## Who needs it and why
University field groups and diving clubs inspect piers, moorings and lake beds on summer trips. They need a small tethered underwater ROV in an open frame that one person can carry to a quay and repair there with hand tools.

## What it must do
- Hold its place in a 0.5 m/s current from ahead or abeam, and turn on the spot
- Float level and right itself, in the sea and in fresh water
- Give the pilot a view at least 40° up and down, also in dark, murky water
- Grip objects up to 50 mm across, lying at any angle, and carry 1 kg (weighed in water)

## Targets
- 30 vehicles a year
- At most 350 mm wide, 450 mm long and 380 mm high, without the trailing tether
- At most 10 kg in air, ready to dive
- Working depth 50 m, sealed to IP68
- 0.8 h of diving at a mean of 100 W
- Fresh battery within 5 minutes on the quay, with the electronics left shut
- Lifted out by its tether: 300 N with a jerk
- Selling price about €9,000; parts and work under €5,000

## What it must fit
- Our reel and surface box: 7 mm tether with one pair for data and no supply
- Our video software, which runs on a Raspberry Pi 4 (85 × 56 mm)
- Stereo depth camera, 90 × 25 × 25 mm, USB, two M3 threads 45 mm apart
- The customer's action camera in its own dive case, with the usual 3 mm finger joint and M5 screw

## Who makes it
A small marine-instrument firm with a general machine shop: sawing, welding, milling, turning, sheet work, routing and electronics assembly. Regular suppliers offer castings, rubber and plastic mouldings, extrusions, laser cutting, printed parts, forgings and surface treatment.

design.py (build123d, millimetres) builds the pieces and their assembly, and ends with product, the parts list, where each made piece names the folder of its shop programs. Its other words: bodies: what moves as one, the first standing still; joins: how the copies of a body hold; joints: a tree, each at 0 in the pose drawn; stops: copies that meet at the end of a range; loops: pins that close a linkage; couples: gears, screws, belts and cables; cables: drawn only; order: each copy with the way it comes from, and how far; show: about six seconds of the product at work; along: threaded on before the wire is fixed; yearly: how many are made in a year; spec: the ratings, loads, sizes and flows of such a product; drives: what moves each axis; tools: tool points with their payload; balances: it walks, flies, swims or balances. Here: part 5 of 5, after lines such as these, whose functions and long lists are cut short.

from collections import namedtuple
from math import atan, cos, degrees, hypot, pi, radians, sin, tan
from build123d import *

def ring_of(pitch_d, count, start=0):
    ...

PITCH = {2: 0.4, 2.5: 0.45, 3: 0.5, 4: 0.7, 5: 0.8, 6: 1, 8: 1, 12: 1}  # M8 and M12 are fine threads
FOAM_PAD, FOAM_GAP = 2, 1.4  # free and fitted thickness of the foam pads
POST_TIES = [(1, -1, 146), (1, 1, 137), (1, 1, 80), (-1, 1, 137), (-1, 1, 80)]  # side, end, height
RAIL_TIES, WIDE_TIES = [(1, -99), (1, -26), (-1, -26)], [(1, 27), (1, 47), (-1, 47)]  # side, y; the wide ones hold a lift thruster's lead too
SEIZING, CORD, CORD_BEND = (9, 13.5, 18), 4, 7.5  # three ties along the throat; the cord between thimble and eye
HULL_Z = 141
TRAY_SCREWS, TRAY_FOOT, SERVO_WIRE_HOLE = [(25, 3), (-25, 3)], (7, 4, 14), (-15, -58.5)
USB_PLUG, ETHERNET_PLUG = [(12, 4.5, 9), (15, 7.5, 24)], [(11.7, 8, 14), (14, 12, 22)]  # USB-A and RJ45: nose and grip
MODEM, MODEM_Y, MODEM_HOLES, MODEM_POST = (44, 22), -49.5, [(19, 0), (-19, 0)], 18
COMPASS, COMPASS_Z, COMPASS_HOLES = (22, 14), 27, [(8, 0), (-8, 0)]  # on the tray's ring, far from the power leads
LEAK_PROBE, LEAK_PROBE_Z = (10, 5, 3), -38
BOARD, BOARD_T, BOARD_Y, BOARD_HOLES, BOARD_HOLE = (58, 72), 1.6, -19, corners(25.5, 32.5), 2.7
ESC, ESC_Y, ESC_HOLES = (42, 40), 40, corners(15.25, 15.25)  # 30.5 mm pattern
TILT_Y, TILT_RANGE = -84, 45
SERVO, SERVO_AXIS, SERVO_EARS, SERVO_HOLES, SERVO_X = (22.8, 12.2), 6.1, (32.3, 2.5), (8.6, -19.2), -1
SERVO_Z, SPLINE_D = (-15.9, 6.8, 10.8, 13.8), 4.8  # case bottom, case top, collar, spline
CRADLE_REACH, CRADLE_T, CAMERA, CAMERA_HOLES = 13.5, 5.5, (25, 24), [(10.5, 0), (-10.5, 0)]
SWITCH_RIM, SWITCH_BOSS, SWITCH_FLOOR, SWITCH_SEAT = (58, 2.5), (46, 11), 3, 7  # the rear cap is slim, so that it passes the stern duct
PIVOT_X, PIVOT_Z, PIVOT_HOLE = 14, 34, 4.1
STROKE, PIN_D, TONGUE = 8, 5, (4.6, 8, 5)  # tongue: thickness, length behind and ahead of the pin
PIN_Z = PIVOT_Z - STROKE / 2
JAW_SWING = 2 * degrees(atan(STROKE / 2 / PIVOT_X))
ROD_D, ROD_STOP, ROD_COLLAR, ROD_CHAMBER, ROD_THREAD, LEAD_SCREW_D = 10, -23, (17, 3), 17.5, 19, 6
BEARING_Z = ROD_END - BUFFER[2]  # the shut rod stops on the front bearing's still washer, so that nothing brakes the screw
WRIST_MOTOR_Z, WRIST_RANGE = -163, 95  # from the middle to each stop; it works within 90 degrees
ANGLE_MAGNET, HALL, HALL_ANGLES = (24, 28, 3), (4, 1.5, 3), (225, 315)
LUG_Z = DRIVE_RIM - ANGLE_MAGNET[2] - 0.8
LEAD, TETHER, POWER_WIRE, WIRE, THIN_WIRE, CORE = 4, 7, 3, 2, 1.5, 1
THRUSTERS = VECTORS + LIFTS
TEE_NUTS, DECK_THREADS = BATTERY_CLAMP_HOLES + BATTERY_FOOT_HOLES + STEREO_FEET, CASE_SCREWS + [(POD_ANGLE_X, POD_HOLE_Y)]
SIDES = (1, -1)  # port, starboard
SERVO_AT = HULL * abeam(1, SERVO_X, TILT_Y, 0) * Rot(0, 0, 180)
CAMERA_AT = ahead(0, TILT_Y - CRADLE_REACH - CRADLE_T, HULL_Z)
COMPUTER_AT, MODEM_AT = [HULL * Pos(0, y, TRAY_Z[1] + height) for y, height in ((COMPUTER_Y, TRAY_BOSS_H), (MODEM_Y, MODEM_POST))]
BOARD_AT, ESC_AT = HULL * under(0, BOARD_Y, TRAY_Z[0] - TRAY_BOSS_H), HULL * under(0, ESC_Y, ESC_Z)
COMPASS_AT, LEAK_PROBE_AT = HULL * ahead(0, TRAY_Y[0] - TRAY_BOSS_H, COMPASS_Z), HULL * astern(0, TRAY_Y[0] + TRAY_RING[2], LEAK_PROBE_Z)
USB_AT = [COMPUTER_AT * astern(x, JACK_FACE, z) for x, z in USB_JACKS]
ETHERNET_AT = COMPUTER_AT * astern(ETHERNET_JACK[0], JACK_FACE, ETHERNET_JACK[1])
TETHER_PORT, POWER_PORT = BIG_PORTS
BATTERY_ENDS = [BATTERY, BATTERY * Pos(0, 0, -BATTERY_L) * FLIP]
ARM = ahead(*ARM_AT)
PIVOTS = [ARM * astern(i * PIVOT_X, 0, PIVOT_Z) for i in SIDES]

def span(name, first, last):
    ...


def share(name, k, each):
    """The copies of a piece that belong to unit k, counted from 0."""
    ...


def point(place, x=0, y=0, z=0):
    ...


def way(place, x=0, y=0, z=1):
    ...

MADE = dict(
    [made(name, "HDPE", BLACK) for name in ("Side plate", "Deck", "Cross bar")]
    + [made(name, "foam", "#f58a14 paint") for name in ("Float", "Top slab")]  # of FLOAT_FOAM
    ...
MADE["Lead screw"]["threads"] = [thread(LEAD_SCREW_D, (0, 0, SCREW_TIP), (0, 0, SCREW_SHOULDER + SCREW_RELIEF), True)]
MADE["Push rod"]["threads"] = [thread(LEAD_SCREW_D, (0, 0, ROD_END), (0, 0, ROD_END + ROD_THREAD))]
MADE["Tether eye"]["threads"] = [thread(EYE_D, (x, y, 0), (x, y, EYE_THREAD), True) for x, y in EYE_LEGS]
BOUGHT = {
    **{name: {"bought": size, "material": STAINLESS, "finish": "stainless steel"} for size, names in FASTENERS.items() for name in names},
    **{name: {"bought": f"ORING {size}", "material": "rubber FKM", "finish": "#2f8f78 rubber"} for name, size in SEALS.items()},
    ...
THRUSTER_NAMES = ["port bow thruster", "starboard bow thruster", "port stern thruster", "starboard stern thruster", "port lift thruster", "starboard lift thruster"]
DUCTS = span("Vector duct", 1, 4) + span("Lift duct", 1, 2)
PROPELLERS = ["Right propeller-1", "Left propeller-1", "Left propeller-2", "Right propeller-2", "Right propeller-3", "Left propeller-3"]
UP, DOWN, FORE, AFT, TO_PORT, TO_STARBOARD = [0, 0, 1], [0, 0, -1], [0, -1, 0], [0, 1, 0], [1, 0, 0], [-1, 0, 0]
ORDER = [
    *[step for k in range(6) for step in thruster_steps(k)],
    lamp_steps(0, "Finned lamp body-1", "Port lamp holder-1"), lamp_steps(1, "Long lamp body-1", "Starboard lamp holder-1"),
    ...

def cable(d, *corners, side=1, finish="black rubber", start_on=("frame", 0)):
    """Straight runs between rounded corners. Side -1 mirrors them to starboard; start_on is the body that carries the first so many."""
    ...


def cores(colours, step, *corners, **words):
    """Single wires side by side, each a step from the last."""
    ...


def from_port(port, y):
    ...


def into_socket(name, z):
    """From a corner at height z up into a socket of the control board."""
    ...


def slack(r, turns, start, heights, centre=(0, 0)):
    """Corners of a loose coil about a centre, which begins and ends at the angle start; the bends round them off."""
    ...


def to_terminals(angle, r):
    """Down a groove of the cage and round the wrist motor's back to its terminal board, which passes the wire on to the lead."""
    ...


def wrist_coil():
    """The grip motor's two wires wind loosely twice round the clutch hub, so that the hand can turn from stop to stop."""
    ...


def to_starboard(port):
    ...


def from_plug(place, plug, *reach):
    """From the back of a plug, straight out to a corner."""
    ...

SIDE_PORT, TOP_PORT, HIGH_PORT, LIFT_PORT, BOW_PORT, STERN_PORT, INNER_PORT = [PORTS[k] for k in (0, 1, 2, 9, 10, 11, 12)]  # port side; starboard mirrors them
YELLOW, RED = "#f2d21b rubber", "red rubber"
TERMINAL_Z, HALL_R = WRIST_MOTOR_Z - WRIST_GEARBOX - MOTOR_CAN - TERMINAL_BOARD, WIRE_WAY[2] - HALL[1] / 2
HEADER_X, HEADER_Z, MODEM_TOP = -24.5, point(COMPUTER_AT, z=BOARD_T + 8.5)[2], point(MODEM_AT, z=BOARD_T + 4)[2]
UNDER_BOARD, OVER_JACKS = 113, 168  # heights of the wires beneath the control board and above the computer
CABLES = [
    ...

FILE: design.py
    cable(WIRE, *[point(BATTERY_ENDS[1], *p) for p in slack(11.3, 1, 242, (WIRE / 2 - SWITCH_SEAT - FOAM_GAP, SWITCH_FLOOR - WIRE / 2))], finish=RED),  # enough to plug up with the cap off
    *[cable(CORE, *[point(ARM, *p) for p in [(*ring_of(2 * HALL_R, 1, a)[0], LUG_Z - HALL[2]), *to_terminals(a, HALL_R)]]) for a in HALL_ANGLES],
    *[cable(THIN_WIRE, *[(x + 2 * i, y, z) for x, y, z in (point(ESC_AT, 0, 12, BOARD_T + 4), (0, ESC_Y - 12, UNDER_BOARD), *into_socket("supply", UNDER_BOARD))], finish=colour)
      for i, colour in zip(SIDES, ("black rubber", RED))],
    cable(WIRE, point(ESC_AT, 18, 8, BOARD_T + 4), (18, ESC_Y - 8, UNDER_BOARD + 2), *into_socket("speed controller", UNDER_BOARD + 1)),
    cable(WIRE, *from_port(SIDE_PORT, 76), (31.5, 73, 126), (23, 45, UNDER_BOARD - 1), *into_socket("port lamp", UNDER_BOARD - 1)),
    cable(WIRE, *from_port(to_starboard(TOP_PORT), 76), (-32.5, 66, 148), (-31.5, 66, 119), (-19, 45, UNDER_BOARD - 3), *into_socket("starboard lamp", UNDER_BOARD - 1)),
    cable(WIRE, *from_port(to_starboard(SIDE_PORT), 76), (-31.5, 73, 126), (-28, 45, UNDER_BOARD + 6), *into_socket("gripper", UNDER_BOARD + 1)),
    cable(WIRE, (HEADER_X, -33, HEADER_Z), (HEADER_X, -33, 160), (-24, -69, 160), (-18, -69, UNDER_BOARD + 1), *into_socket("computer", UNDER_BOARD + 1)),
    *cores(("brown", "red", "orange"), (1.05, 0, 0), point(SERVO_AT, SERVO_AXIS - SERVO[0], -4, -14), (*SERVO_WIRE_HOLE, HULL_Z + 4), (*SERVO_WIRE_HOLE, UNDER_BOARD + 1),
           *into_socket("servo", UNDER_BOARD + 1)),
    cable(CORE, point(LEAK_PROBE_AT, z=LEAK_PROBE[2]), point(LEAK_PROBE_AT, z=10), *into_socket("leak probe", UNDER_BOARD - 2)),
    cable(THIN_WIRE, point(COMPASS_AT, -COMPASS[0] / 2, -3, BOARD_T / 2), point(COMPASS_AT, -21, -3, BOARD_T / 2), (HEADER_X, -26, 164), (HEADER_X, -26, HEADER_Z)),
    cable(WIRE, *from_port(TETHER_PORT, 76), (0, 62, OVER_JACKS), (0, MODEM_Y + 4, OVER_JACKS), (0, MODEM_Y + 4, MODEM_TOP)),
    *[cable(WIRE, *from_plug(place, plug, 7.5), (x, point(place, z=plug[1][2] + 7.5)[1], OVER_JACKS + 4), (x, MODEM_Y + 4, OVER_JACKS + 4), (x, MODEM_Y + 4, MODEM_TOP))
      for place, plug, x in ((USB_AT[2], USB_PLUG, 12), (ETHERNET_AT, ETHERNET_PLUG, -12))],  # the modem's supply and its Ethernet
    cable(WIRE, *from_port(to_starboard(INNER_PORT), 81), *from_plug(USB_AT[0], USB_PLUG, 6)[::-1]),
    cable(WIRE, *from_port(INNER_PORT, 81), *from_plug(USB_AT[1], USB_PLUG, 6)[::-1]),
    cable(THIN_WIRE, *from_port(TOP_PORT, 60), (HEADER_X, 5, 164), (HEADER_X, 5, HEADER_Z)),
    cable(THIN_WIRE, *from_port(HIGH_PORT, 60), (HEADER_X, 10, 165), (HEADER_X, 10, HEADER_Z)),
    cable(THIN_WIRE, point(CAMERA_AT, CAMERA[0] / 2, 0, BOARD_T), point(CAMERA_AT, 18.5, 0, BOARD_T), (18.5, TILT_Y, HULL_Z), (31.5, TILT_Y, HULL_Z), (30, -70, 146), (28, -34, 151),
          (14, -20, 153), point(COMPUTER_AT, 14, -8, BOARD_T), start_on=("camera", 3)),
    *wrist_coil(),
]

product = {
    "name": "Compact open-frame ROV",
    "yearly": 30,
    "pieces": {**MADE, "Control board": {"folder": "control_board", "material": "FR4", "finish": "green plastic"}, **BOUGHT},
    "bodies": {
        "frame": ["Deck-1"],
        **{f"propeller {k + 1}": [f"Rotor-{k + 1}", f"Shaft washer-{k + 1}", f"Shaft clip-{k + 1}", PROPELLERS[k]] + share("Propeller screw", k, 2) for k in range(6)},
        "camera": ["Servo output-1", "Camera cradle-1", "Cradle screw-1", "Pilot camera-1"] + span("Camera screw", 1, 2),
        "hand": ["Wrist spindle-1", "Fork-1", "Thrust washer-1", "Motor carrier-1", "Drive cap-1", "Stop pin-1", "Grip motor-1", "Wrist motor shaft-1",
                 "Coupling set screw-1", "Bearing circlip-1", "Angle magnet-1", "Clutch hub-1", "Pressure washer-1", "Disc spring-1", "Clutch screw-1"]
        + [c for name in ("Fork set screw", "Carrier set screw", "Drive cap set screw", "Motor screw", "Bearing housing washer", "Pivot sleeve", "Pivot screw", "Pivot nut",
                         "Friction washer")
           for c in span(name, 1, 2)],
        "screw": ["Lead screw-1", "Grip motor shaft-1", "Lead screw set screw-1"] + span("Bearing shaft washer", 1, 2),
        "rod": ["Push rod-1", "Jaw pin-1", "Front buffer-1", "Rear buffer-1"] + span("Rod seal", 1, 2),
        "port jaw": [c for name in ("Jaw plate", "Short spacer", "Short jaw screw", "Jaw nut") for c in span(name, 1, 2)],
        "starboard jaw": span("Jaw plate", 3, 4) + span("Long spacer", 1, 2) + span("Long jaw screw", 1, 2) + span("Jaw nut", 3, 4),
    },
    "joins": [
        *[[c, DUCTS[k], "press"] for k in range(6) for c in share("Duct insert", k, 4)],  # melted in with a hot tip
        *[[c, "Nose cap-1", "press"] for c in span("Nose insert", 1, 3)],  # melted in with a hot tip
        *[[c, f"Bearing tube-{k + 1}", "press"] for k in range(6) for c in share("Shaft bush", k, 2)],
        *[[f"Stator-{n}", f"Bearing tube-{n}", "glue"] for n in range(1, 7)],
        *[[f"{held} collar-{n}", f"{held} tube-1", "clamp"] for held in ("Battery", "Arm") for n in (1, 2)],
        *[[f"{kind} tie-{n}", f"Side plate-{SIDES.index(tie[0]) + 1}", "tie"] for kind, ties in (("Post", POST_TIES), ("Rail", RAIL_TIES), ("Wide rail", WIDE_TIES))
          for n, tie in enumerate(ties, 1)],
        *[[c, "Tether thimble-1", "tie"] for c in span("Tether tie", 1, len(SEIZING))], *[["Tether cord-1", c, "tie"] for c in ("Tether eye-1", "Tether thimble-1")],
        *[[f"Lead potting-{n}", f"Bearing tube-{n}", "glue"] for n in range(1, 7)],
        ["Angle magnet-1", "Drive cap-1", "glue"], *[[c, "Motor cage-1", "glue"] for c in span("Hall sensor", 1, 2)],
        ["Long strap-1", "Top slab-1", "tie"], ["Cross strap-1", "Deck-1", "tie"],  # closed by their hooks and loops
        ["Pack pad-1", "Battery cap-1", "glue"], ["Pack pad-2", "Switch cap-1", "glue"], *[[c, "Stereo cradle-1", "glue"] for c in span("Stereo pad", 1, 2)],  # self-adhesive
        ["LED module-1", "Finned lamp body-1", "glue"], ["LED module-2", "Long lamp body-1", "glue"],  # heat-conducting adhesive
        *[[f"Reflector-{n}", f"LED module-{n}", "glue"] for n in (1, 2)], ["Light sensor-1", "Pod body-1", "glue"],
        ["Wrist seal-1", "Nose cap-1", "press"], ["Jaw pin-1", "Push rod-1", "press"], ["Stop pin-1", "Drive cap-1", "press"], ["Rear buffer-1", "Push rod-1", "glue"],
        *[[c, "Deck-1", "press"] for c in span("Tee nut", 1, len(TEE_NUTS))], *[[c, "Side plate-2", "tie"] for c in ("Middle tie-1", "Lamp lead tie-1")],
        *[[c, "Heat bar-1", "glue"] for c in span("Gap pad", 1, 2)], ["Leak probe-1", "Tray-1", "glue"],  # self-adhesive
        *[[c, "Computer-1", "press"] for c in span("USB plug", 1, 3) + ["Ethernet plug-1"]],  # held by their sockets' springs
        *[[c, "Speed controller-1", "press"] for c in span("Thruster plug", 1, 6)], ["Pack plug-1", "Battery pack-1", "press"], ["Pack key-1", "Battery cap-1", "press"],
    ],
    "joints": [
        *[{"name": name, "type": "hinge", "on": "frame", "moves": f"propeller {k + 1}", "at": point(THRUSTERS[k]), "axis": way(THRUSTERS[k])}
          for k, name in enumerate(THRUSTER_NAMES)],
        {"name": "camera tilt", "type": "hinge", "on": "frame", "moves": "camera", "at": point(SERVO_AT, z=SERVO_Z[2]), "axis": TO_PORT, "range": [-TILT_RANGE, TILT_RANGE]},
        {"name": "wrist", "type": "hinge", "on": "frame", "moves": "hand", "at": point(ARM), "axis": FORE, "range": [-WRIST_RANGE, WRIST_RANGE]},
        {"name": "grip", "type": "slide", "on": "hand", "moves": "rod", "at": point(ARM), "axis": FORE, "range": [0, STROKE]},
        {"name": "lead screw", "type": "hinge", "on": "hand", "moves": "screw", "at": point(ARM, z=BEARING_Z), "axis": FORE},
        {"name": "port jaw", "type": "hinge", "on": "hand", "moves": "port jaw", "at": point(PIVOTS[0]), "axis": UP},
        {"name": "starboard jaw", "type": "hinge", "on": "hand", "moves": "starboard jaw", "at": point(PIVOTS[1]), "axis": DOWN},
    ],
    "stops": [{"joint": "grip", "at": 0, "between": ["Rear buffer-1", "Bearing housing washer-1"]}, {"joint": "grip", "at": STROKE, "between": ["Front buffer-1", "Wrist spindle-1"]},
              *[{"joint": "wrist", "at": i * WRIST_RANGE, "between": ["Stop pin-1", "Motor cage-1"]} for i in SIDES]],
    "loops": [{"between": [jaw, "rod"], "type": "slot", "at": point(ARM, z=PIN_Z), "axis": UP, "along": way(ARM, i * PIVOT_X, 0, STROKE / 2)}
              for jaw, i in zip(("port jaw", "starboard jaw"), SIDES)],
    # The motor turns the screw and the screw moves the rod; the couple is written from the rod, which has the range
    "couples": [{"follows": "lead screw", "drive": "grip", "ratio": -360 / PITCH[LEAD_SCREW_D], "between": ["Lead screw-1", "Push rod-1"]}],
    "drives": [
        *[{"joint": name, "by": [f"Stator-{k + 1}", f"Rotor-{k + 1}"], "rated": 0.12, "peak": 0.19, "speed": 32400} for k, name in enumerate(THRUSTER_NAMES)],
        {"joint": "camera tilt", "by": ["Tilt servo-1", "Servo output-1"], "rated": 0.06, "peak": 0.18, "speed": 60},
        {"joint": "wrist", "by": ["Wrist motor-1", "Wrist motor shaft-1"], "rated": 0.7, "peak": 1, "speed": 120},  # the clutch slips at the peak
        {"joint": "grip", "by": ["Grip motor-1", "Grip motor shaft-1"], "rated": 440, "peak": 1000, "speed": 4.8},
    ],
    "tools": [{"on": "Fork-1", "at": point(ARM, z=PIVOT_Z + 45), "payload_kg": 1}],
    "balances": True,  # it swims, level and just buoyant
    "cables": CABLES,
    "order": ORDER,
    "show": [
        {"move": {"camera tilt": 35}, "light": True, "seconds": 1},
        {"move": {name: 1080 for name in THRUSTER_NAMES}, "seconds": 2, "steady": True},
        {"move": {"wrist": -35}, "seconds": 0.8},
        {"move": {"wrist": 0, "grip": STROKE}, "seconds": 1.6},
        {"move": {"grip": 0}, "seconds": 1.6},
        {"move": {"camera tilt": -20, **{name: 2160 for name in THRUSTER_NAMES[4:]}}, "seconds": 1},
    ],
    "spec": {
        "grams": 9000,  # an estimate, with cables: what frame, floats and housings displace in the sea, less 2 N of lift
        "volts": 14.4, "watts": 100, "run_hours": 0.8, "ip": 68,  # watts: the mean of a dive
        "loads": [{"on": "Tether eye-1", "newtons": 300, "way": UP}],  # lifted by its tether, with a jerk
        "work": [{"drive": "grip", "by": "motor", "out": "port jaw", "travel": JAW_SWING, "newtons": 2400, "rated": 440}],
    },
}
